Small offices and people who work at home keep paper, pens, tools and boxes next to a desk, where there is little floor to spare. They need a tall, narrow sheet-steel drawer cabinet on casters, with six equal drawers below two open compartments. It is pushed about by hand on hard floors and thin carpet, in dry rooms, and its drawers are opened many times a day. The user must be able to tell the drawers apart by written cards.

A drawer must not fall out when it is pulled hard, yet it must come out for cleaning without tools. With the drawers shut, no fastener may show on the front. Homes with children will tie the cabinet to a wall.

The maker is a sheet-metal furniture works. Its presses have capacity, but hand-fed bending is short of labour.

| Need | Target or limit |
|---|---|
| Volume | 20,000 a year |
| Factory cost | 40 EUR at most |
| Room beside the desk, handles included | 320 wide, 480 deep, 1,250 mm high |
| Empty mass, for one person to lift | 20 kg at most |
| Each drawer | A4 paper (210 x 297 mm) lying flat, 60 mm deep, 2 kg |
| Drawer opening | 220 mm or more |
| Force to move a loaded drawer, anywhere in its travel | 20 N at most |
| Each compartment, clear opening | 220 x 160 mm or more |
| Load on each compartment floor and on the top | 5 kg |
| Untied, shelves empty, all six drawers open and loaded | Stays upright |
| Tied to a wall, 25 kg child on one open drawer | Does not fall |
| Hand-fed bends | 15 a cabinet at most |

The designer's answer:

### From a sheet of A4 to the outside size

The paper sets the width. A drawer 226 mm wide inside takes the 210 mm sheet with room for fingers. Each side then needs about 25 mm for a slide, and the wall and cap bring the case to 280 mm. The tray is 402 mm long, which leaves about 100 mm for pens behind an A4 sheet.

The height adds up from the floor: 32 clearance, 20 base edge, six drawers at 102, a 20 shelf edge, a 184 compartment, another 20 edge, a 185 compartment and a 22 cap, 1,095 mm in all.

The six drawers carry 12 kg in all, the two shelves and the top 15 kg.

### Six open drawers against four small wheels

This case sets the caster position. An empty drawer weighs about 1 kg and the rest of the cabinet about 11 kg. The casters stand 16 mm behind the front, and a wheel that trails rearward touches the floor 9 mm further back, 178 mm ahead of mid-depth.

- Holding: 11 kg x 9.81 x 0.178 m = 19 Nm.
- Tipping, with 2 kg spread over each tray: 18 kg x 9.81 x 0.058 m = 10 Nm.

So the cabinet stands. If the whole load is A4 paper at the front of the trays, about 50 mm further forward, 12 kg x 9.81 x 0.05 m = 6 Nm is added. That makes 16 Nm, and it still stands. This limits the stroke to 225 mm: 25 mm more reach would add 18 kg x 9.81 x 0.025 m = 4 Nm, and the cabinet could tip.

### Choices weighed

| Question | Taken | Alternative | Why it loses |
|---|---|---|---|
| Drawer slide | Folded runner in a folded guide | Ball-bearing slides | Six pairs at even 3 EUR take 18 of the 40 EUR |
| Drawer stroke | 225 mm | 250 mm | With paper at the front of six open drawers, 20 Nm tips against 19 Nm, and the force to move a drawer grows from 18 to 23 N |
| Case | Coated panels, hooked and screwed | Welded box | Powder reaches badly into the corners and posts of a closed box, and each box fills the oven |
| Casters | 16 mm from the front | 60 mm from the front | Holding falls to 14 Nm against 18 Nm tipping, even with the load spread |
| Sheet | 0.4 to 0.8 mm by duty, 2 mm rails | At least 0.8 mm throughout | Adds nearly 6 kg and passes the 20 kg limit |

### A slide made of two folds

Each tray side is folded outward at the top into a 6.5 mm runner, which lies on the lower flange of a channel guide. The guide's edge stands 1 mm from the tray side, so it steers the drawer. At full side play the runner still reaches 4.5 mm past that edge.

At full stroke 165 mm of tray remains in the guide, and the centre of mass lies about 47 mm ahead of the guide's mouth. Something must hold the rear down, so the runner's ends are turned up into shoes, 1 mm lower than the channel. With 2 kg inside:

- Uplift on the rear shoes: 30 N x 47 / 162 = 9 N.
- Load at the mouths: 30 + 9 = 39 N, or about 19 N a guide.
- Friction at an assumed 0.3: 0.3 x 48 = 14 N.

With all 2 kg as paper at the front, the 47 mm becomes about 81 mm. That gives 30 N x 81 / 162 = 15 N of uplift, 23 N a guide and 0.3 x 60 = 18 N of friction.

The guide's running flange passes into a slit in the post, so the post carries the mouth load directly.

### One buffer that stops both ways

A polyurethane bumper hangs in a keyhole near the front of each guide. Flaps on the rear shoes meet it at 225 mm, and flaps on the front shoes meet it when the drawer is shut. It can give 3 mm before the front reaches the guides' ends. To free a drawer, the user half opens it and pulls both bumpers out of their keyholes.

### A front without screw heads

The pull takes two M3 screws from inside the drawer, which clamp the front between pull and drawer end. The front carries its own embossed label holder, so no separate frame is needed.

In the case, shelves and cap slide rearward under hooks lanced from the sides. Screws through the back lock them. All case screws are driven from behind or below.

### Pieces and processes

At 20,000 cabinets a year, dies pay for every sheet piece. Only twelve bends stay on the hand-fed brake: four on the sides, four on the cap, four on the shelves.

| Piece | Count | Material | Process, and what it asks |
|---|---|---|---|
| Side panel, left and right | 1 + 1 | DC01, 0.6 mm | Progressive die, two flanges on the brake; reliefs beside the flanges |
| Guide | 12 | DC01, 0.8 mm | Progressive die, spot welded; room for an electrode |
| Back panel | 1 | DC01, 0.4 mm | One die; shallow beads |
| Top cap | 1 | DC01, 0.6 mm | Die for blank and lips, four flanges on the brake; notched corners |
| Shelf | 2 | DC01, 0.8 mm | Die, then front edge and return on the brake |
| Base rail | 2 | DC01, 2 mm | One die; nuts clinched in |
| Drawer tray | 6 | DC01, 0.5 mm | Progressive die; an open section that slides off the tool |
| Drawer end | 12 | DC01, 0.6 mm | One die, spot welded; flanges wide enough for welds |
| Drawer front | 6 | DC01, 0.6 mm | One die; emboss with 45 degree walls |
| Pull | 6 | C10C wire, 5 mm | Bent, drilled, tapped, chromed |

Sheet pieces get 60 micrometres of powder, enough for dry rooms. Guides and drawer ends are welded first, so that no weld burns the coat.

Bought parts are the 12 bumpers, four 20 kg swivel casters with M6 stems, clinch nuts, ST3.5 and M3 screws, and two nylon wall straps with washers. A fully loaded cabinet weighs about 45 kg, or 11 kg a caster. With all drawers out and paper at their fronts, each front caster takes up to about 180 N, inside its rating of 196 N only if both share almost evenly. An uneven floor or a load to one side also calls for the stronger casters named below.

### Order of assembly

1. Weld six guides into each side and two ends into each tray; coat. Clinch the nuts into the rails.
2. Hook the shelves to one side, then the other side to the shelves.
3. Lower the cap over its hooks and slide it rearward.
4. Screw on the rails from below, then the back and the straps from behind.
5. Screw in the casters.
6. Fit front and pull to each tray, slide the drawers in, and push the bumpers into their keyholes.

### Check against the brief

| Target | Verdict |
|---|---|
| Room | Met: 280 of 320 wide, 435 of 480 deep from pull to strap screws, 1,095 of 1,250 mm high |
| Mass | Met: 17 kg, plus about 0.6 kg of coat, of 20 kg |
| A4, drawer depth | Met: 226 mm wide for 210, 400 mm long for 297, 74 mm deep under the end lips for 60 |
| 2 kg a drawer | To be tested; stress estimated at 65 MPa at most with 2 kg at full stroke |
| Opening | Met: 225 mm for 220 |
| Hard pull, removal | Not shown: flaps and bumpers have to be worked out for a hard pull. The bumpers come out by hand |
| Rolling | To be tested on thin carpet; if the 25 mm wheels sink in, larger ones are needed |
| Cards, plain front | Met: a 43 x 26 mm card window in each front, and no screw shows on the front |
| Force | To be tested; at the worst place 14 N with the load spread and 18 N with paper at the front if friction is 0.3, but above 0.33 the paper would take more than 20 N and call for glides |
| Compartments | Met: 248 x 184 mm for the smaller, against 220 x 160 |
| Shelf and top load | To be tested; shelf sag estimated at 1.9 mm under 5 kg |
| Six drawers open | Met: 19 Nm holds against 10 Nm with the load spread, and against 16 Nm with paper at the front |
| Child, tied | Missed: the front casters pass their rating, with (45 + 25) kg x 9.81 / 2 = 343 N on each against 196 N. Casters rated 40 kg have to be found before release, at a higher price and perhaps with larger wheels, but with no more than the present 9 mm of trail: 10 mm more would shift the balance of six open drawers by 29 kg x 9.81 x 0.01 m = 3 Nm, which is the whole margin there. The straps hold: pulling straight down, the two take (245 N x 0.25 m - 25 Nm) / 0.38 m = 95 N and are rated 300 N each. The drawer will bend: each guide's mouth takes 245 N x 400 / 162 / 2 = 302 N, against 23 N in use. Runners and guides have to be strengthened for that, and a test must show that the drawer stays in them |
| Hand-fed bends | Met: 12 of 15 |
| Volume | Not shown: dies suit 20,000 a year, but the hours of presses, brake, welding and coating have to be worked out |
| Cost | Not costed, and to be priced against the 40 EUR before release; served by folded slides, thin sheet and one end piece for front and rear |

Untied, the empty cabinet may tip with about 25 Nm / 0.25 m = 100 N on the front of one open drawer. The straps are there for this, but only homes with children will use them. Whether a hand on one drawer calls for ballast at the rear, 2 kg at most, has to be settled before release in a stability test for office storage furniture. The model still has the 20 kg casters, and no ballast.

Weak spots that stay open:

- A hand leaning with 50 N on an open, loaded drawer may leave a slight set in runner, tray side or guide. The strengthening for the child must cure this too.
- The casters have no brake, so shutting a fully open drawer may roll an empty cabinet. The new front casters need brakes.
- Coated steel rubs on coated steel, without glides. That keeps the cost down, and the wear has to be tested; if the coat wears through, the guides must get glides.

design.py (build123d, millimetres) builds the pieces and their assembly, and ends with product, the parts list, where each made piece names the folder of its shop programs. Its other words: bodies: what moves as one, the first standing still; joins: how the copies of a body hold; joints: a tree, each at 0 in the pose drawn; stops: copies that meet at the end of a range; rolls: how it runs on the floor; order: each copy with the way it comes from, and how far; show: about six seconds of the product at work; along: threaded on before the wire is fixed; carries: the load of its use; yearly: how many are made in a year; spec: the ratings, loads, sizes and flows of such a product.

FILE: design.py
"""Tall steel cabinet on casters: six drawers below two open compartments."""
from math import radians, tan

from build123d import *


WIDTH, DEPTH, HEIGHT = 280, 410, 1095
FLOOR_GAP = 32

# Sheet
BACK_T, THIN_T, PANEL_T, STIFF_T, RAIL_T = 0.4, 0.5, 0.6, 0.8, 2  # gauges
BEND_R, RAIL_R = 0.8, 1.5  # inside radii of the bends
RELIEF_W, RELIEF_D = 1.5, 0.5  # a relief's width, and its reach past the bend
GAP = 0.2  # at the open corners of a pan
FIT = 0.5  # between two panels: room for the coat and the scatter of the bends
LIP = 10  # return under a front edge
BEAD_W, BEAD_R, BEAD_H = 12, 3, 1.5  # stiffening beads

# Fastenings. Shelves and cap slide rearward under hooks on the sides, and the back's screws keep them there.
M3, M3_CLEAR, M6 = 3, 3.4, 6
SCREW_D, SCREW_L, SCREW_CLEAR = 3.5, 9.5, 4.5  # tapping screw ST3.5
COLLAR_D, COLLAR_H = 2.7, 0.9  # the extruded hole that it threads
HOOK_W, HOOK_L, HOOK_SEAT = 6, 10, 2  # lanced hook; the sheet under it stops this far from its root
HOOK_PLAY = 0.4  # under a hook, mostly filled by the coat

# Case; heights are from the floor
CAP_H = 22
CAP_Z = HEIGHT - CAP_H
CASE_X = WIDTH / 2 - PANEL_T - FIT
CASE_Y = DEPTH / 2 - 2  # the cap's front and the back's screws make up the depth
WALL_X = CASE_X - PANEL_T
POST_W = 14.5
POST_D = 20
POST_TOP = CAP_Z + 12  # of the front post, inside the cap
BAY_X, BAY_Y = CASE_X - POST_W, CASE_Y - POST_D  # half the room between the posts
FLANGE_X = CASE_X - 8  # screws and hooks on the sides' flanges and rear posts
CAP_FRONT = CASE_Y + FIT + PANEL_T
CAP_LIP_Y, CAP_HOOK_YS = 170, (-155, -130, -105, 140)  # most hooks in front, where the cap is lifted
EDGE_H = 20  # front edge of shelves and base rail
RAIL_TOP, SIDE_Z = FLOOR_GAP + EDGE_H, FLOOR_GAP + RAIL_T
RAIL_D, RAIL_RIB_H = 64, 12
RAIL_SCREW_YS = (150, 164)
SHELF_ZS = (684, 888)
SHELF_HOOK_Y, SHELF_SCREW_X = CASE_Y - 11, 112
SHELF_FIX_ZS = tuple(z - EDGE_H / 2 for z in SHELF_ZS)
HOOK_ROOTS = [s * SHELF_HOOK_Y + HOOK_L / 2 for s in (-1, 1)]

# Back, screwed on from behind, and two straps that tie the rear posts to a wall against a child's weight on a drawer
BACK_X, BACK_TOP = CASE_X - PANEL_T - BEND_R, HEIGHT - 2
BACK_Y = CASE_Y + BACK_T
BACK_BEAD_L, BACK_BEAD_ZS = 200, (200, 360, 520)  # behind the drawers
HANG_D, HANG_Z = 3, 1077  # back and cap hang by this hole when they are coated
CAP_SCREW_Z, STRAP_Z = HEIGHT - CAP_H / 2, 1040
POST_SCREW_ZS = (45, 360, *SHELF_FIX_ZS, 1062)
BACK_SCREWS = ([(s * FLANGE_X, z) for z in (*POST_SCREW_ZS, CAP_SCREW_Z) for s in (-1, 1)]
               + [(s * SHELF_SCREW_X, z) for z in SHELF_FIX_ZS for s in (-1, 1)])
STRAP_SCREWS = [(s * FLANGE_X, STRAP_Z) for s in (-1, 1)]
STRAP_W, STRAP_T, STRAP_L, STRAP_HOLE = 14, 1.2, 140, 4.5  # its length is from hole to hole
WASHER_D, WASHER_BORE, WASHER_T = 9, 4.3, 0.8  # ISO 7089 M4

# Drawer front, label holder and pull; heights are from the middle of the front
DRAWERS, PITCH = 6, 102
FRONT_W, FRONT_H = 245, 99
FRONT_D = 10
FRONT_ZS = [RAIL_TOP + PITCH * (i + 0.5) for i in range(DRAWERS)]
LABEL_W, LABEL_H, LABEL_Z = 55, 35, 4.5
LABEL_RIM, LABEL_SLIT, LABEL_R = 6, 3, 1
LABEL_RISE = 1.5
SLIT_INSET = LABEL_RISE + 1.2  # the slit lies within the top of the emboss
PULL_D, PULL_CENTRES, PULL_R = 5, 64, 7  # the furniture pitch of 64
PULL_OUT, PULL_TAP, PULL_DRILL, M3_CORE = 24, 6, 8, 2.5

# Drawer tray, for A4 paper, closed by two like ends; heights are from its underside
TRAY_X, TRAY_L, RUNNER_Z = 113.5, 402, 76
TRAY_DROP = FRONT_H / 2 - PANEL_T - FIT  # from the pull down to the underside
TRAY_Y = PANEL_T - CASE_Y
END_X, END_H, END_D, END_LIP = TRAY_X - THIN_T, RUNNER_Z - 1, 12, 8
END_PULL_Z = TRAY_DROP - THIN_T
END_BEAD_L, END_BEAD_PITCH = END_H - 10, PULL_CENTRES + 24  # they carry the pull's force

# Slide. A shoe at each end of a runner meets the buffer; the long rear one also keeps the open drawer from tipping.
STROKE, SIDE_PLAY, TOP_PLAY, BUFFER_GIVE = 225, 1, 1, 3
RUNNER_X, SHOE_X = TRAY_X + 6.5, FRONT_W / 2 - PANEL_T - FIT
GUIDE_H, GUIDE_TOP_W, GUIDE_LIP = 20, 22, 8  # a 13 mm electrode reaches the web
GUIDE_W = WALL_X - TRAY_X - SIDE_PLAY
GUIDE_Y, WEB_Y = CASE_Y - FRONT_D - BUFFER_GIVE, BAY_Y - 1  # half lengths of running flange and web
PILOT_D, PILOT_Y = 4, 130  # holes for the die's pilots and the welding fixture
GUIDE_ZS = [z - TRAY_DROP + RUNNER_Z - STIFF_T for z in FRONT_ZS]
SLIT_W, SLIT_Y = 1.2, GUIDE_Y + FIT  # in the posts, where the running flanges rest
SHOE_H, SHOE_R = GUIDE_H - 2 * STIFF_T - TOP_PLAY, 3
BUFFER_D, BUFFER_H, NECK_D, NECK_H, BUFFER_HEAD_H = 16, 10, 10, 1, 3
BUFFER_X, BUFFER_Y, THROAT_W = RUNNER_X, WEB_Y - 15, NECK_D - 1
FLAP_W, FLAP_Z, FLAP_H = 5, RUNNER_Z + 2, 12  # a shoe's end, turned in to meet the buffer flat
SHUT_Y, OPEN_Y = -BUFFER_Y - BUFFER_D / 2 - TRAY_Y, STROKE - BUFFER_Y + BUFFER_D / 2 - TRAY_Y  # on the tray

# Caster, with an M6 stem; it is bought, and its ball race is left out
CASTER_X = 118
CASTER_Y, TRAIL = CASE_Y - 16, 9
WHEEL_D, WHEEL_W, AXLE_D = 25, 12, 4
FORK_W, FORK_T, AXLE_HEAD_D, AXLE_HEAD_H = 16, 1.2, 7, 1.5
CROWN_Z, CHEEK_L, CHEEK_R = 27, 10, 4.5
HEX_AF, PIN_HEAD_D, STEM_L = 17, 10, 10
CASTER_PLAY = 0.1
NUT_HOLE = 8.7  # for an M6 clinch nut


def corner(t):
    """How far a relief reaches from the outside of a bend."""
    return t + BEND_R + RELIEF_D


def u_section(half, height):
    return [(-half, height), (-half, 0), (half, 0), (half, height)]


def hook_rise(t):
    """How far a hook steps out of a side panel to take a sheet of this thickness."""
    return PANEL_T + t + HOOK_PLAY


# Sections of the folded pieces: the points trace one face, and the metal lies to their left
SIDE_PLAN = [(POST_W, BAY_Y), (POST_W, CASE_Y), (0, CASE_Y), (0, -CASE_Y), (POST_W, -CASE_Y), (POST_W, -BAY_Y)]
SIDE_FLANGES = [(POST_W, CAP_Z), (0, CAP_Z), (0, SIDE_Z), (POST_W, SIDE_Z)]
GUIDE_SECTION = [(GUIDE_TOP_W, GUIDE_H), (0, GUIDE_H), (0, 0), (GUIDE_W - STIFF_T, 0), (GUIDE_W - STIFF_T, -GUIDE_LIP)]
RAIL_SECTION = [(-CASE_Y, EDGE_H), (-CASE_Y, 0), (RAIL_D - CASE_Y, 0), (RAIL_D - CASE_Y, RAIL_RIB_H)]
EAR_X, EAR_Y = WALL_X - FIT, CASE_Y - RAIL_T - RAIL_R - RELIEF_D  # the rail's ears
EAR_D = RAIL_D - 2 * (CASE_Y - EAR_Y)
CAP_ALONG = [(-CASE_Y, CAP_H), (-CASE_Y, 0), (CAP_FRONT, 0), (CAP_FRONT, CAP_H), (CAP_FRONT - LIP, CAP_H)]
CAP_ACROSS = [(-BAY_X, CAP_H)] + u_section(WIDTH / 2, CAP_H) + [(BAY_X, CAP_H)]
CAP_WINDOW = (HOOK_W + 2 * FIT, HOOK_L + HOOK_SEAT)
CAP_WINDOW_YS = [HOOK_SEAT - HOOK_L / 2 - CAP_WINDOW[1] / 2 - y for y in CAP_HOOK_YS]
SHELF_ALONG = u_section(CASE_Y, EDGE_H) + [(CASE_Y - LIP, EDGE_H)]
SHELF_FRONT_X = BAY_X - STIFF_T - FIT
SHELF_CORE_X = BAY_X - corner(STIFF_T)
SHELF_TAB_Y = CASE_Y - STIFF_T - BEND_R - RELIEF_W
SHELF_FLANGES = [  # half width, from, to
    (WALL_X - FIT, RELIEF_W - BAY_Y, BAY_Y - HOOK_L - FIT),  # sides, with room to slide between the posts
    (BAY_X, BAY_Y, SHELF_TAB_Y), (BAY_X, -SHELF_TAB_Y, -BAY_Y)]  # tabs on the front and rear posts
SHELF_SLOT = (HOOK_L, HOOK_W + FIT)  # open to the rear of each tab; its upper edge rests on the hook
SHELF_SLOTS = [(HOOK_SEAT - HOOK_L / 2 - root, (EDGE_H + FIT) / 2) for root in HOOK_ROOTS]
TRAY_ACROSS = [(-RUNNER_X, RUNNER_Z)] + u_section(TRAY_X, RUNNER_Z) + [(RUNNER_X, RUNNER_Z)]
TRAY_SHOES = ([(-SHOE_X, RUNNER_Z + SHOE_H), (-SHOE_X, RUNNER_Z)] + u_section(TRAY_X, RUNNER_Z)
              + [(SHOE_X, RUNNER_Z), (SHOE_X, RUNNER_Z + SHOE_H)])
SHOE_SPANS = [(0, SHUT_Y - corner(THIN_T)), (OPEN_Y + corner(THIN_T), TRAY_L)]
TRAY_FLAPS = [[(SHOE_X, SHUT_Y - FLAP_W), (SHOE_X, SHUT_Y), (SHOE_X - FLAP_W, SHUT_Y)],
              [(SHOE_X - FLAP_W, OPEN_Y), (SHOE_X, OPEN_Y), (SHOE_X, OPEN_Y + FLAP_W)]]
END_UPRIGHT = [(0, END_D), (0, 0), (END_H, 0), (END_H, END_LIP)]

ON_BASE = (Align.CENTER, Align.CENTER, Align.MIN)
HANGING = (Align.CENTER, Align.CENTER, Align.MAX)
UP, DOWN, LEFT, RIGHT, FORWARD, REARWARD = [0, 0, 1], [0, 0, -1], [-1, 0, 0], [1, 0, 0], [0, -1, 0], [0, 1, 0]


def facing(at, way, x=None):
    return Plane(at, x_dir=x, z_dir=way).location


def folded(t, points, r=BEND_R):
    """The face of a section, with its bends rounded inside and outside."""
    p = [Vector(point) for point in points]
    radii = [r + t * ((b - a).cross(c - b).Z > 0) for a, b, c in zip(p, p[1:], p[2:])]
    with BuildSketch() as section:
        with BuildLine():
            FilletPolyline(points, radius=radii)
            offset(amount=t, side=Side.LEFT)
        make_face()
    return section.sketch


def pan(length, width, height, t):
    """A sheet on z = 0 with four flanges turned up; those along x cover the ends of the others."""
    with BuildPart() as sheet:
        Box(length, width, height, align=ON_BASE)
        fillet(sheet.edges().group_by(Axis.Z)[0], BEND_R + t)
        with BuildPart(Plane.XY.offset(t), mode=Mode.SUBTRACT) as hollow:
            Box(length - 2 * t, width - 2 * t, height, align=ON_BASE)
            fillet(hollow.edges().group_by(Axis.Z)[0], BEND_R)
        with GridLocations(length - corner(t), width - corner(t), 2, 2):
            Box(corner(t), corner(t), corner(t), align=ON_BASE, mode=Mode.SUBTRACT)
        with GridLocations(length - t, width - 2 * t - GAP, 2, 2):
            Box(t, GAP, height, align=ON_BASE, mode=Mode.SUBTRACT)
    return sheet.part


# Forms in a sheet. Each is made at the active locations, which lie on the face that it rises from.
def collar(t):
    Cylinder((COLLAR_D + t) / 2, COLLAR_H, align=ON_BASE)
    Hole(COLLAR_D / 2, COLLAR_H + t)


def emboss(t, length, width, r, rise):
    """Length and width are those of its foot, r is that of its top."""
    with BuildPart(mode=Mode.PRIVATE) as field:
        with BuildSketch():
            RectangleRounded(length, width, r + rise)
        extrude(amount=rise, taper=45)
    add(field.part)
    add(Pos(Z=-t) * field.part, mode=Mode.SUBTRACT)


def hook(t):
    """For a sheet of this thickness; its root is at the location, and it points along x."""
    rise, setback = hook_rise(t), tan(radians(45 / 2))
    root, tip = setback * PANEL_T / 2, HOOK_L - setback * rise
    with BuildPart(mode=Mode.PRIVATE) as tab:
        with BuildSketch(Plane.XZ.shift_origin((0, 0, -PANEL_T))):
            add(folded(PANEL_T, [(-1, 0), (root, 0), (root + rise, rise), (tip, rise)], PANEL_T / 2))
        extrude(amount=HOOK_W / 2, both=True)
    Box(HOOK_L, HOOK_W, PANEL_T, align=(Align.MIN, Align.CENTER, Align.MAX), mode=Mode.SUBTRACT)
    add(tab.part)


def make_side_panel():
    """The left side; its outer face is x = 0."""
    with BuildPart() as side:
        with BuildSketch(Plane.XY.offset(FLOOR_GAP)):
            add(folded(PANEL_T, SIDE_PLAN))
        extrude(amount=POST_TOP - FLOOR_GAP)
        # the cap slides over the rear post, and the posts' returns stand on the rails
        with Locations((0, BAY_Y, CAP_Z)):
            Box(2 * POST_W, 2 * POST_D, CAP_H, align=ON_BASE, mode=Mode.SUBTRACT)
        with Locations((POST_W, 0, SIDE_Z)):
            Box(POST_W, 2 * (EAR_Y + FIT), RAIL_T, align=HANGING, mode=Mode.SUBTRACT)
        # top and bottom flanges between the posts
        with Locations((0, 0, CAP_Z - corner(PANEL_T))):
            Box(POST_W, 2 * BAY_Y, CAP_H, align=ON_BASE, mode=Mode.SUBTRACT)
        with Locations((0, 0, SIDE_Z + corner(PANEL_T))):
            Box(POST_W, 2 * BAY_Y, EDGE_H, align=HANGING, mode=Mode.SUBTRACT)
        with BuildSketch(Plane.XZ):
            add(folded(PANEL_T, SIDE_FLANGES))
        extrude(amount=BAY_Y - RELIEF_W, both=True)
        # slits for the guides, collars for the screws, hooks for shelves and cap
        with Locations([(POST_W, 0, z) for z in GUIDE_ZS]):
            Box(POST_W, 2 * SLIT_Y, SLIT_W, align=ON_BASE, mode=Mode.SUBTRACT)
        x = CASE_X - FLANGE_X
        with Locations([(x, s * y, SIDE_Z + PANEL_T) for s in (-1, 1) for y in RAIL_SCREW_YS]):
            collar(PANEL_T)
        with Locations([facing((x, CASE_Y - PANEL_T, z), FORWARD) for z in (*POST_SCREW_ZS, STRAP_Z)]):
            collar(PANEL_T)
        with Locations([facing((POST_W, y, z), RIGHT, FORWARD) for y in HOOK_ROOTS for z in SHELF_FIX_ZS]):
            hook(STIFF_T)
        with Locations([facing((x, y + HOOK_L / 2, CAP_Z), UP, FORWARD) for y in CAP_HOOK_YS]):
            hook(PANEL_T)
    return side.part


def make_side_panel_mirrored():
    """The right side."""
    with BuildPart() as side:
        add(make_side_panel())
        mirror(about=Plane.YZ, mode=Mode.REPLACE)
    return side.part


def make_guide():
    # A channel with a lip under its running flange, alike at both ends so that it serves both hands
    with BuildPart() as guide:
        with BuildSketch(Plane.XZ):
            add(folded(STIFF_T, GUIDE_SECTION))
        extrude(amount=-GUIDE_Y)
        # only the running flange goes on, into the post's slit
        with BuildSketch(Plane.XZ.offset(-WEB_Y)):
            Rectangle(corner(STIFF_T), GUIDE_H, align=Align.MIN)
            with Locations((0, GUIDE_H / 2)):
                Rectangle(GUIDE_W, GUIDE_H, align=Align.MIN)
        extrude(amount=WEB_Y - GUIDE_Y, mode=Mode.SUBTRACT)
        # keyhole for the buffer
        with BuildSketch(Plane.XY.offset(GUIDE_H)), Locations((WALL_X - BUFFER_X, BUFFER_Y)):
            Circle(NECK_D / 2)
            Rectangle(NECK_D, THROAT_W, align=(Align.MIN, Align.CENTER))
        extrude(amount=-STIFF_T, mode=Mode.SUBTRACT)
        with Locations(facing((0, PILOT_Y, GUIDE_H / 2), RIGHT)):
            Hole(PILOT_D / 2, STIFF_T)
        mirror(about=Plane.XZ)
    return guide.part


def make_back_panel():
    """Lies on its inner face, with its height along x."""
    with BuildPart() as back:
        with Locations((SIDE_Z, 0)):
            Box(BACK_TOP - SIDE_Z, 2 * BACK_X, BACK_T, align=(Align.MIN, Align.CENTER, Align.MIN))
        with Locations([(z, 0, BACK_T) for z in BACK_BEAD_ZS]):
            emboss(BACK_T, BEAD_W, BACK_BEAD_L, BEAD_R, BEAD_H)
        with Locations([(z, x) for x, z in BACK_SCREWS + STRAP_SCREWS]):
            Hole(SCREW_CLEAR / 2)
        with Locations((HANG_Z, 0)):
            Hole(HANG_D / 2)
    return back.part


def make_top_cap():
    """Lies upside down, with its front at +y."""
    with BuildPart() as cap:
        with Locations((0, (CAP_FRONT - CASE_Y) / 2)):
            add(pan(WIDTH, CAP_FRONT + CASE_Y, CAP_H, PANEL_T))
        # lips under the front and the sides, between reliefs
        with Locations((0, CAP_FRONT, CAP_H)):
            Box(2 * BAY_X, LIP, 2 * corner(PANEL_T), mode=Mode.SUBTRACT)
        with Locations((0, 0, CAP_H)):
            Box(WIDTH, 2 * (CAP_LIP_Y + RELIEF_W), 2 * corner(PANEL_T), mode=Mode.SUBTRACT)
        with BuildSketch(Plane.YZ):
            add(folded(PANEL_T, CAP_ALONG))
        extrude(amount=BAY_X - RELIEF_W, both=True)
        with BuildSketch(Plane.XZ):
            add(folded(PANEL_T, CAP_ACROSS))
        extrude(amount=CAP_LIP_Y, both=True)
        # windows for the sides' hooks, and collars for the back's screws
        with Locations([(s * FLANGE_X, y, CAP_H) for s in (-1, 1) for y in CAP_WINDOW_YS]):
            Box(*CAP_WINDOW, PANEL_T, align=HANGING, mode=Mode.SUBTRACT)
        with Locations([facing((s * FLANGE_X, PANEL_T - CASE_Y, HEIGHT - CAP_SCREW_Z), REARWARD) for s in (-1, 1)]):
            collar(PANEL_T)
        with Locations(facing((0, -CASE_Y, HEIGHT - HANG_Z), REARWARD)):
            Hole(HANG_D / 2, PANEL_T)
    return cap.part


def make_shelf():
    """Lies upside down, with its front at +y."""
    with BuildPart() as shelf:
        with BuildSketch(Plane.YZ):
            add(folded(STIFF_T, SHELF_ALONG))
        extrude(amount=SHELF_FRONT_X, both=True)
        # only the front edge keeps the full width
        with Locations([(s * (SHELF_CORE_X + POST_W / 2), SHELF_TAB_Y + RELIEF_W, 0) for s in (-1, 1)]):
            Box(POST_W, DEPTH, 2 * STIFF_T, align=(Align.CENTER, Align.MAX, Align.MIN), mode=Mode.SUBTRACT)
        with Locations([(s * (SHELF_CORE_X + POST_W / 2), -CASE_Y, 0) for s in (-1, 1)]):
            Box(POST_W, LIP, EDGE_H, align=ON_BASE, mode=Mode.SUBTRACT)
        for half, start, end in SHELF_FLANGES:
            with BuildSketch(Plane.XZ.offset(-end)):
                add(folded(STIFF_T, u_section(half, EDGE_H)))
            extrude(amount=end - start)
        with Locations([(s * BAY_X, y, z) for s in (-1, 1) for y, z in SHELF_SLOTS]):
            Box(2 * STIFF_T, *SHELF_SLOT, mode=Mode.SUBTRACT)
        with Locations([facing((s * SHELF_SCREW_X, STIFF_T - CASE_Y, EDGE_H / 2), REARWARD) for s in (-1, 1)]):
            collar(STIFF_T)
    return shelf.part


def make_base_rail():
    """The front rail; turned round, it is the rear one."""
    with BuildPart() as rail:
        with BuildSketch(Plane.YZ):
            add(folded(RAIL_T, RAIL_SECTION, RAIL_R))
        extrude(amount=BAY_X - FIT, both=True)
        # ears that carry the sides and their posts
        with Locations((0, -EAR_Y)):
            Box(2 * EAR_X, EAR_D, RAIL_T, align=(Align.CENTER, Align.MIN, Align.MIN))
        with Locations([(s * FLANGE_X, -y) for s in (-1, 1) for y in RAIL_SCREW_YS]):
            Hole(SCREW_CLEAR / 2, RAIL_T)
        with Locations((-CASTER_X, -CASTER_Y), (CASTER_X, -CASTER_Y)):
            Hole(NUT_HOLE / 2, RAIL_T)
    return rail.part


def make_drawer_tray():
    # Bottom, and sides with runners, shoes and flaps
    with BuildPart() as tray:
        with BuildSketch(Plane.XY.offset(FLAP_Z)):
            add([folded(THIN_T, flap) for flap in TRAY_FLAPS])
        extrude(amount=FLAP_H)
        mirror(about=Plane.YZ)
        with BuildSketch(Plane.XZ):
            add(folded(THIN_T, TRAY_ACROSS))
        extrude(amount=-TRAY_L)
        for start, end in SHOE_SPANS:
            with BuildSketch(Plane.XZ.offset(-end)):
                add(folded(THIN_T, TRAY_SHOES))
            extrude(amount=end - start)
        # the shoes' round corners lead them into the guides
        fillet(tray.edges().filter_by(Axis.X).group_by(Axis.Z)[-1], SHOE_R)
    return tray.part

def make_drawer_end():
    # Front or rear wall of a tray, on its outer face: three welding flanges and a lip along the top
    with BuildPart() as end:
        with BuildSketch(Plane.YZ):
            add(folded(PANEL_T, END_UPRIGHT))
        extrude(amount=END_X - corner(PANEL_T), both=True)
        with BuildSketch(Plane.XZ.offset(-corner(PANEL_T))):
            add(folded(PANEL_T, u_section(END_X, END_D)))
        extrude(amount=2 * corner(PANEL_T) - END_H)
        with Locations((0, END_H / 2, PANEL_T)), GridLocations(END_BEAD_PITCH, 0, 2, 1):
            emboss(PANEL_T, BEAD_W, END_BEAD_L, BEAD_R, BEAD_H)
        with Locations((0, END_PULL_Z)), GridLocations(PULL_CENTRES, 0, 2, 1):
            Hole(M3_CLEAR / 2)
    return end.part

def make_drawer_front():
    """Lies on its face, with its top edge at -y."""
    with BuildPart() as front:
        add(pan(FRONT_W, FRONT_H, FRONT_D, PANEL_T))
        # label holder: an embossed field, opened by a window and by a slit along its top
        with Locations(facing((0, -LABEL_Z, 0), DOWN, RIGHT)):
            emboss(PANEL_T, LABEL_W, LABEL_H, LABEL_R, LABEL_RISE)
        with BuildSketch(), Locations((0, SLIT_INSET - LABEL_Z - LABEL_H / 2)):
            Rectangle(LABEL_W - 2 * SLIT_INSET, LABEL_SLIT, align=(Align.CENTER, Align.MIN))
            Rectangle(LABEL_W - 2 * LABEL_RIM, LABEL_H - LABEL_RIM - SLIT_INSET, align=(Align.CENTER, Align.MIN))
        extrude(amount=LABEL_RISE, both=True, mode=Mode.SUBTRACT)
        with GridLocations(PULL_CENTRES, 0, 2, 1):
            Hole(M3_CLEAR / 2)
    return front.part


def make_pull():
    """Its ends stand on y = 0."""
    x, y = PULL_CENTRES / 2, PULL_D / 2 - PULL_OUT
    with BuildPart() as pull:
        with BuildLine():
            FilletPolyline((-x, 0), (-x, y), (x, y), (x, 0), radius=PULL_R)
        with BuildSketch(Plane.XZ), Locations((-x, 0)):
            Circle(PULL_D / 2)
        sweep()
        with Locations(Plane.XZ), GridLocations(PULL_CENTRES, 0, 2, 1):
            Hole(M3_CORE / 2, PULL_DRILL)
            Hole(M3 / 2, PULL_TAP)
    return pull.part


def make_caster_stem():
    """The caster's fixed part: stem, swivel pin, and a ball cup that is a hexagon for the spanner. The floor is z = 0."""
    with BuildPart() as stem:
        with BuildSketch(Plane.XY.offset(CROWN_Z)):
            RegularPolygon(HEX_AF / 2, 6, major_radius=False, rotation=90)
        extrude(amount=FLOOR_GAP - CROWN_Z)
        with Locations((0, 0, CROWN_Z - FORK_T - CASTER_PLAY)):
            Cylinder(M6 / 2, FLOOR_GAP + STEM_L - CROWN_Z + FORK_T + CASTER_PLAY, align=ON_BASE)
            Cylinder(PIN_HEAD_D / 2, 1, align=HANGING)
    return stem.part


def make_caster_fork():
    """The part that swivels: crown, cheeks and axle rivet."""
    axle = (TRAIL, WHEEL_D / 2)
    with BuildPart() as fork:
        with BuildSketch(Plane.YZ):
            with BuildLine():
                Line((-CHEEK_L / 2, CROWN_Z), (CHEEK_L / 2, CROWN_Z))
                CenterArc(axle, CHEEK_R, 0, 360)
            make_hull()
        extrude(amount=FORK_W / 2, both=True)
        Box(FORK_W - 2 * FORK_T, 2 * WHEEL_D, CROWN_Z, align=ON_BASE, mode=Mode.SUBTRACT)
        with Locations((0, 0, CROWN_Z)):
            Cylinder(HEX_AF / 2, FORK_T, align=HANGING)
            Hole(M6 / 2 + CASTER_PLAY, FORK_T)
        with Locations(Location((0, *axle), (0, 90, 0))):
            Cylinder(AXLE_D / 2, FORK_W)
        with Locations([Location((s * FORK_W / 2, *axle), (0, s * 90, 0)) for s in (-1, 1)]):
            Cone(AXLE_HEAD_D / 2, AXLE_D / 2, AXLE_HEAD_H, align=ON_BASE)
    return fork.part


def make_caster_wheel():
    with BuildPart() as wheel:
        with BuildSketch(Plane.YZ):
            Circle(WHEEL_D / 2)
        extrude(amount=WHEEL_W / 2, both=True)
        fillet(wheel.edges().filter_by(GeomType.CIRCLE), 1.5)
        Cylinder(AXLE_D, FORK_W - 2 * FORK_T - 4 * CASTER_PLAY, rotation=(0, 90, 0))
        Cylinder(AXLE_D / 2 + CASTER_PLAY, FORK_W, rotation=(0, 90, 0), mode=Mode.SUBTRACT)
    return wheel.part


def make_screw(d, length, head_d, head_h, point):
    """Pan head with a cross recess; the shank points to -z and tapers over its point."""
    with BuildPart() as screw:
        with BuildSketch(Plane.XZ):
            Polygon((0, head_h), (0, -length), (d / 2 - point / 2, -length), (d / 2, point - length), (d / 2, 0),
                    (head_d / 2, 0), (head_d / 2, head_h), align=None)
        revolve(axis=Axis.Z)
        fillet(screw.edges().filter_by(GeomType.CIRCLE).sort_by(Axis.Z)[-1], head_h / 2)
        with Locations((0, 0, head_h)), PolarLocations(0, 2, angular_range=180):
            Box(d, d / 5, head_h / 2, align=HANGING, mode=Mode.SUBTRACT)
    return screw.part


def make_buffer():
    """Grommet bumper; its body hangs from z = 0."""
    with BuildPart() as buffer:
        Cylinder(BUFFER_D / 2, BUFFER_H, align=HANGING)
        Cylinder(NECK_D / 2, NECK_H, align=ON_BASE)
        with Locations((0, 0, NECK_H)):
            Cylinder(BUFFER_D / 2, BUFFER_HEAD_H, align=ON_BASE)
    return buffer.part


def make_wall_strap():
    """It hangs along x from its first hole; the second is for the wall screw."""
    with BuildPart() as strap:
        with BuildSketch(), Locations((STRAP_L / 2, 0)):
            SlotCenterToCenter(STRAP_L, STRAP_W)
            with GridLocations(STRAP_L, 0, 2, 1):
                Circle(STRAP_HOLE / 2, mode=Mode.SUBTRACT)
        extrude(amount=STRAP_T)
    return strap.part


def make_washer():
    with BuildPart() as washer:
        Cylinder(WASHER_D / 2, WASHER_T, align=ON_BASE)
        Hole(WASHER_BORE / 2)
    return washer.part


def make_clinch_nut(body_d=11, body_h=4, shank=0.9):
    with BuildPart() as nut:
        Cylinder(body_d / 2, body_h, align=ON_BASE)
        Cylinder(NUT_HOLE / 2, shank, align=HANGING)
        Hole(M6 / 2)
    return nut.part


# Places; the left hand comes first
HANDS, SIDES = (-1, 1), ("Side panel-1", "Side panel mirrored-1")
CASTERS = [(s * CASTER_X, e * CASTER_Y) for e in (-1, 1) for s in HANDS]
BASE_SCREWS = [(s * FLANGE_X, e * y) for e in (-1, 1) for s in HANDS for y in RAIL_SCREW_YS]

if __name__ == "__main__":
    guide, shelf, rail, buffer = make_guide(), make_shelf(), make_base_rail(), make_buffer()
    tray, end, front, pull = make_drawer_tray(), make_drawer_end(), make_drawer_front(), make_pull()
    stem, fork, wheel, nut = make_caster_stem(), make_caster_fork(), make_caster_wheel(), make_clinch_nut()
    m3, tapping = make_screw(M3, 6, 5.6, 2.4, 0.5), make_screw(SCREW_D, SCREW_L, 6.6, 2.9, 2.8)
    strap, washer = make_wall_strap(), make_washer()
    assembly = Compound(children=[
        Location((-CASE_X, 0, 0)) * make_side_panel(),  # Side panel-1
        Location((CASE_X, 0, 0)) * make_side_panel_mirrored(),  # Side panel mirrored-1
        *[Location((s * WALL_X, 0, z), (0, 0, 90 + s * 90)) * guide for s in HANDS for z in GUIDE_ZS],  # Guide
        *[Location((s * BUFFER_X, -BUFFER_Y, z + GUIDE_H - STIFF_T)) * buffer for z in GUIDE_ZS for s in HANDS],  # Buffer
        facing((0, CASE_Y, 0), REARWARD, UP) * make_back_panel(),  # Back panel-1
        Location((0, 0, HEIGHT), (180, 0, 0)) * make_top_cap(),  # Top cap-1
        *[Location((0, 0, z), (180, 0, 0)) * shelf for z in SHELF_ZS],  # Shelf
        *[Location((0, 0, FLOOR_GAP), (0, 0, turn)) * rail for turn in (0, 180)],  # Base rail
        *[facing((x, BACK_Y, z), REARWARD) * tapping for x, z in BACK_SCREWS],  # Case screw
        *[facing((x, y, FLOOR_GAP), DOWN) * tapping for x, y in BASE_SCREWS],  # Base screw
        *[facing((x, BACK_Y, z), REARWARD, DOWN) * strap for x, z in STRAP_SCREWS],  # Wall strap
        *[facing((x, BACK_Y + STRAP_T, z), REARWARD) * washer for x, z in STRAP_SCREWS],  # Strap washer
        *[facing((x, BACK_Y + STRAP_T + WASHER_T, z), REARWARD) * tapping for x, z in STRAP_SCREWS],  # Strap screw
        *[Location((0, TRAY_Y, z - TRAY_DROP)) * tray for z in FRONT_ZS],  # Drawer tray
        *[facing((0, y, z - END_PULL_Z), way, x) * end for z in FRONT_ZS
          for y, way, x in ((TRAY_Y, REARWARD, LEFT), (TRAY_Y + TRAY_L, FORWARD, RIGHT))],  # Drawer end
        *[Location((0, -CASE_Y, z), (-90, 0, 0)) * front for z in FRONT_ZS],  # Drawer front
        *[Location((0, -CASE_Y, z)) * pull for z in FRONT_ZS],  # Pull
        *[facing((s * PULL_CENTRES / 2, TRAY_Y + PANEL_T, z), REARWARD) * m3
          for z in FRONT_ZS for s in HANDS],  # Pull screw
        *[Location((x, y, SIDE_Z)) * nut for x, y in CASTERS],  # Clinch nut
        *[Location((x, y, 0)) * stem for x, y in CASTERS],  # Caster stem
        *[Location((x, y, 0)) * fork for x, y in CASTERS],  # Caster fork
        *[Location((x, y + TRAIL, WHEEL_D / 2)) * wheel for x, y in CASTERS],  # Caster wheel
    ])


def copies(name, *numbers):
    return [f"{name}-{n}" for n in numbers]


def pair(name, n):
    return copies(name, 2 * n - 1, 2 * n)


def drawer(n):
    return [f"Drawer tray-{n}", *pair("Drawer end", n), f"Drawer front-{n}", f"Pull-{n}", *pair("Pull screw", n)]


def welded_side(n, inward):
    return {"group": f"side {n}", "steps": [
        {"put": [SIDES[n - 1]]},
        {"put": [f"Guide-{(n - 1) * DRAWERS + i}" for i in EACH_DRAWER], "from": inward, "travel": 30}]}


def fitted_drawer(n):
    """The drawer slides in; then, through the half-open tray, its buffers are thumbed into their keyholes."""
    return [
        {"group": f"drawer {n}", "steps": [
            {"put": [f"Drawer tray-{n}"]},
            {"put": pair("Drawer end", n), "from": UP, "travel": PITCH},
            {"put": [f"Drawer front-{n}"], "from": FORWARD, "travel": REACH},
            {"put": [f"Pull-{n}"], "from": FORWARD, "travel": REACH},
            {"put": pair("Pull screw", n), "path": [[0, REACH, 0], [0, 0, PITCH]]}]},
        {"put": [f"@drawer {n}"], "from": FORWARD, "travel": DEPTH},
        *[{"put": [buffer], "path": [[-s * REACH, 0, 0], [0, 0, -REACH], [0, -STROKE / 3, 0], [0, 0, PITCH]],
           "aside": {copy: [0, -STROKE / 2, 0] for copy in drawer(n)}}
          for s, buffer in zip(HANDS, pair("Buffer", n))]]


EACH_DRAWER, EACH_CASTER = range(1, DRAWERS + 1), range(1, len(CASTERS) + 1)
GREY = "#454753 paint"  # powder coat
CASTER = "swivel caster 25 x 12, nylon wheel, M6 x 10 stem with locking patch, 20 kg"
TAPPING = {"bought": f"TAPPING {SCREW_D}x{SCREW_L}", "finish": "blackened steel"}
REACH = 20  # how far a small part is drawn back from its place
UNHOOK = HOOK_L - HOOK_SEAT + FIT

product = {
    "name": "Six-drawer steel cabinet on casters",
    "yearly": 20000,
    "pieces": {
        **{name: {"folder": name.lower().replace(" ", "_"), "material": "steel DC01", "finish": GREY}
           for name in ("Side panel", "Side panel mirrored", "Guide", "Back panel", "Top cap", "Shelf", "Base rail",
                        "Drawer tray", "Drawer end", "Drawer front")},
        "Pull": {"folder": "pull", "material": "cold-heading steel C10C", "finish": "chrome"},
        "Case screw": TAPPING, "Base screw": TAPPING, "Strap screw": TAPPING,
        "Pull screw": {"bought": "ISO7045 M3x6", "finish": "zinc steel"},
        "Buffer": {"bought": "grommet bumper 16 x 10, polyurethane 90 Shore A, for a 10 hole in 1 mm sheet",
                   "material": "TPU", "finish": "black rubber", "grams": 3},
        "Wall strap": {"bought": "furniture anti-tip strap 14 x 140, nylon, 300 N, with wall screw and plug",
                       "material": "PA6", "finish": "black plastic", "grams": 3},
        "Strap washer": {"bought": "ISO7089 M4", "finish": "zinc steel"},
        "Clinch nut": {"bought": "CLINCH M6"},
        "Caster stem": {"bought": CASTER, "material": "steel", "finish": "zinc steel", "grams": 10, "threads": [
            {"male": True, "d": M6, "pitch": 1, "from": [0, 0, FLOOR_GAP], "to": [0, 0, FLOOR_GAP + STEM_L]}]},
        "Caster fork": {"bought": CASTER, "material": "steel", "finish": "zinc steel", "grams": 10},
        "Caster wheel": {"bought": CASTER, "material": "PA6", "finish": "white plastic", "grams": 6}},
    "bodies": {
        "case": ["Side panel-1"],
        **{f"drawer {n}": drawer(n) for n in EACH_DRAWER},
        **{f"fork {n}": [f"Caster fork-{n}"] for n in EACH_CASTER},
        **{f"wheel {n}": [f"Caster wheel-{n}"] for n in EACH_CASTER}},
    "joins": [
        # spot welds before coating: seven along a guide's web, and two on each flange of a drawer end
        *[[f"Guide-{i + 1}", SIDES[i // DRAWERS], "weld"] for i in range(2 * DRAWERS)],
        *[[end, f"Drawer tray-{n}", "weld"] for n in EACH_DRAWER for end in pair("Drawer end", n)],
        # a buffer's neck passes the narrower throat of its keyhole; with both pulled, the drawer comes out
        *[[buffer, f"Guide-{n + i * DRAWERS}", "snap"] for n in EACH_DRAWER for i, buffer in enumerate(pair("Buffer", n))],
        # clinched: the sheet flows into the nut's groove
        *[[f"Clinch nut-{n}", f"Base rail-{(n + 1) // 2}", "press"] for n in EACH_CASTER]],
    "joints": [
        # friction alone keeps a drawer where it is
        *[{"name": f"drawer {n}", "type": "slide", "on": "case", "moves": f"drawer {n}", "at": [0, 0, z + STIFF_T],
           "axis": FORWARD, "range": [0, STROKE]} for n, z in enumerate(GUIDE_ZS, 1)],
        *[{"name": f"swivel {n}", "type": "hinge", "on": "case", "moves": f"fork {n}", "at": [x, y, CROWN_Z], "axis": UP}
          for n, (x, y) in enumerate(CASTERS, 1)],
        *[{"name": f"wheel {n}", "type": "hinge", "on": f"fork {n}", "moves": f"wheel {n}",
           "at": [x, y + TRAIL, WHEEL_D / 2], "axis": RIGHT} for n, (x, y) in enumerate(CASTERS, 1)]],
    "stops": [{"joint": f"drawer {n}", "at": at, "between": [f"Drawer tray-{n}", f"Buffer-{2 * n}"]}
              for n in EACH_DRAWER for at in (0, STROKE)],
    "rolls": {"along": FORWARD, "wheels": [[f"wheel {n}", f"Caster wheel-{n}"] for n in EACH_CASTER]},
    "order": [
        welded_side(1, RIGHT), welded_side(2, LEFT),
        *[{"group": f"rail {n}", "steps": [
            {"put": [f"Base rail-{n}"]}, {"put": pair("Clinch nut", n), "from": UP, "travel": REACH}]} for n in (1, 2)],
        {"put": ["@side 1"]},
        {"put": copies("Shelf", 1, 2), "path": [[0, -UNHOOK, 0], [40, 0, 0]]},
        {"put": ["@side 2"], "path": [[0, UNHOOK, 0], [40, 0, 0]]},
        {"put": ["Top cap-1"], "path": [[0, -UNHOOK, 0], [0, 0, 30]]},
        {"put": ["@rail 1"], "from": DOWN, "travel": 30},
        {"put": ["@rail 2"], "from": DOWN, "travel": 30},
        {"put": copies("Base screw", *range(1, len(BASE_SCREWS) + 1)), "from": DOWN, "travel": REACH},
        *[{"put": put, "from": REARWARD, "travel": REACH} for put in (
            ["Back panel-1"], copies("Case screw", *range(1, len(BACK_SCREWS) + 1)),
            pair("Wall strap", 1), pair("Strap washer", 1), pair("Strap screw", 1))],
        *[{"put": [f"Caster {part}-{n}" for part in ("stem", "fork", "wheel")], "from": DOWN, "travel": REACH}
          for n in EACH_CASTER],
        *[step for n in EACH_DRAWER for step in fitted_drawer(n)]],
    "show": [
        {"move": {"roll": 150}, "seconds": 1.2},
        {"move": {"drawer 6": STROKE}, "seconds": 1.2},
        {"move": {"drawer 6": 0, "drawer 3": STROKE}, "seconds": 1.2},
        {"move": {"drawer 1": 210, "drawer 2": 175, "drawer 3": 140, "drawer 4": 105, "drawer 5": 70, "drawer 6": 35},
         "seconds": 1.2},
        {"move": {f"drawer {n}": 0 for n in EACH_DRAWER}, "seconds": 1.2}],
    # 5 kg on the top and on each shelf, 2 kg in each drawer
    "carries": [{"on": ["Top cap-1"], "newtons": 50}, {"on": copies("Shelf", 1, 2), "newtons": 2 * 50},
                {"on": copies("Drawer tray", *EACH_DRAWER), "newtons": DRAWERS * 20}],
    "spec": {"size": [WIDTH, DEPTH + PULL_OUT, HEIGHT], "grams": 17000},
}
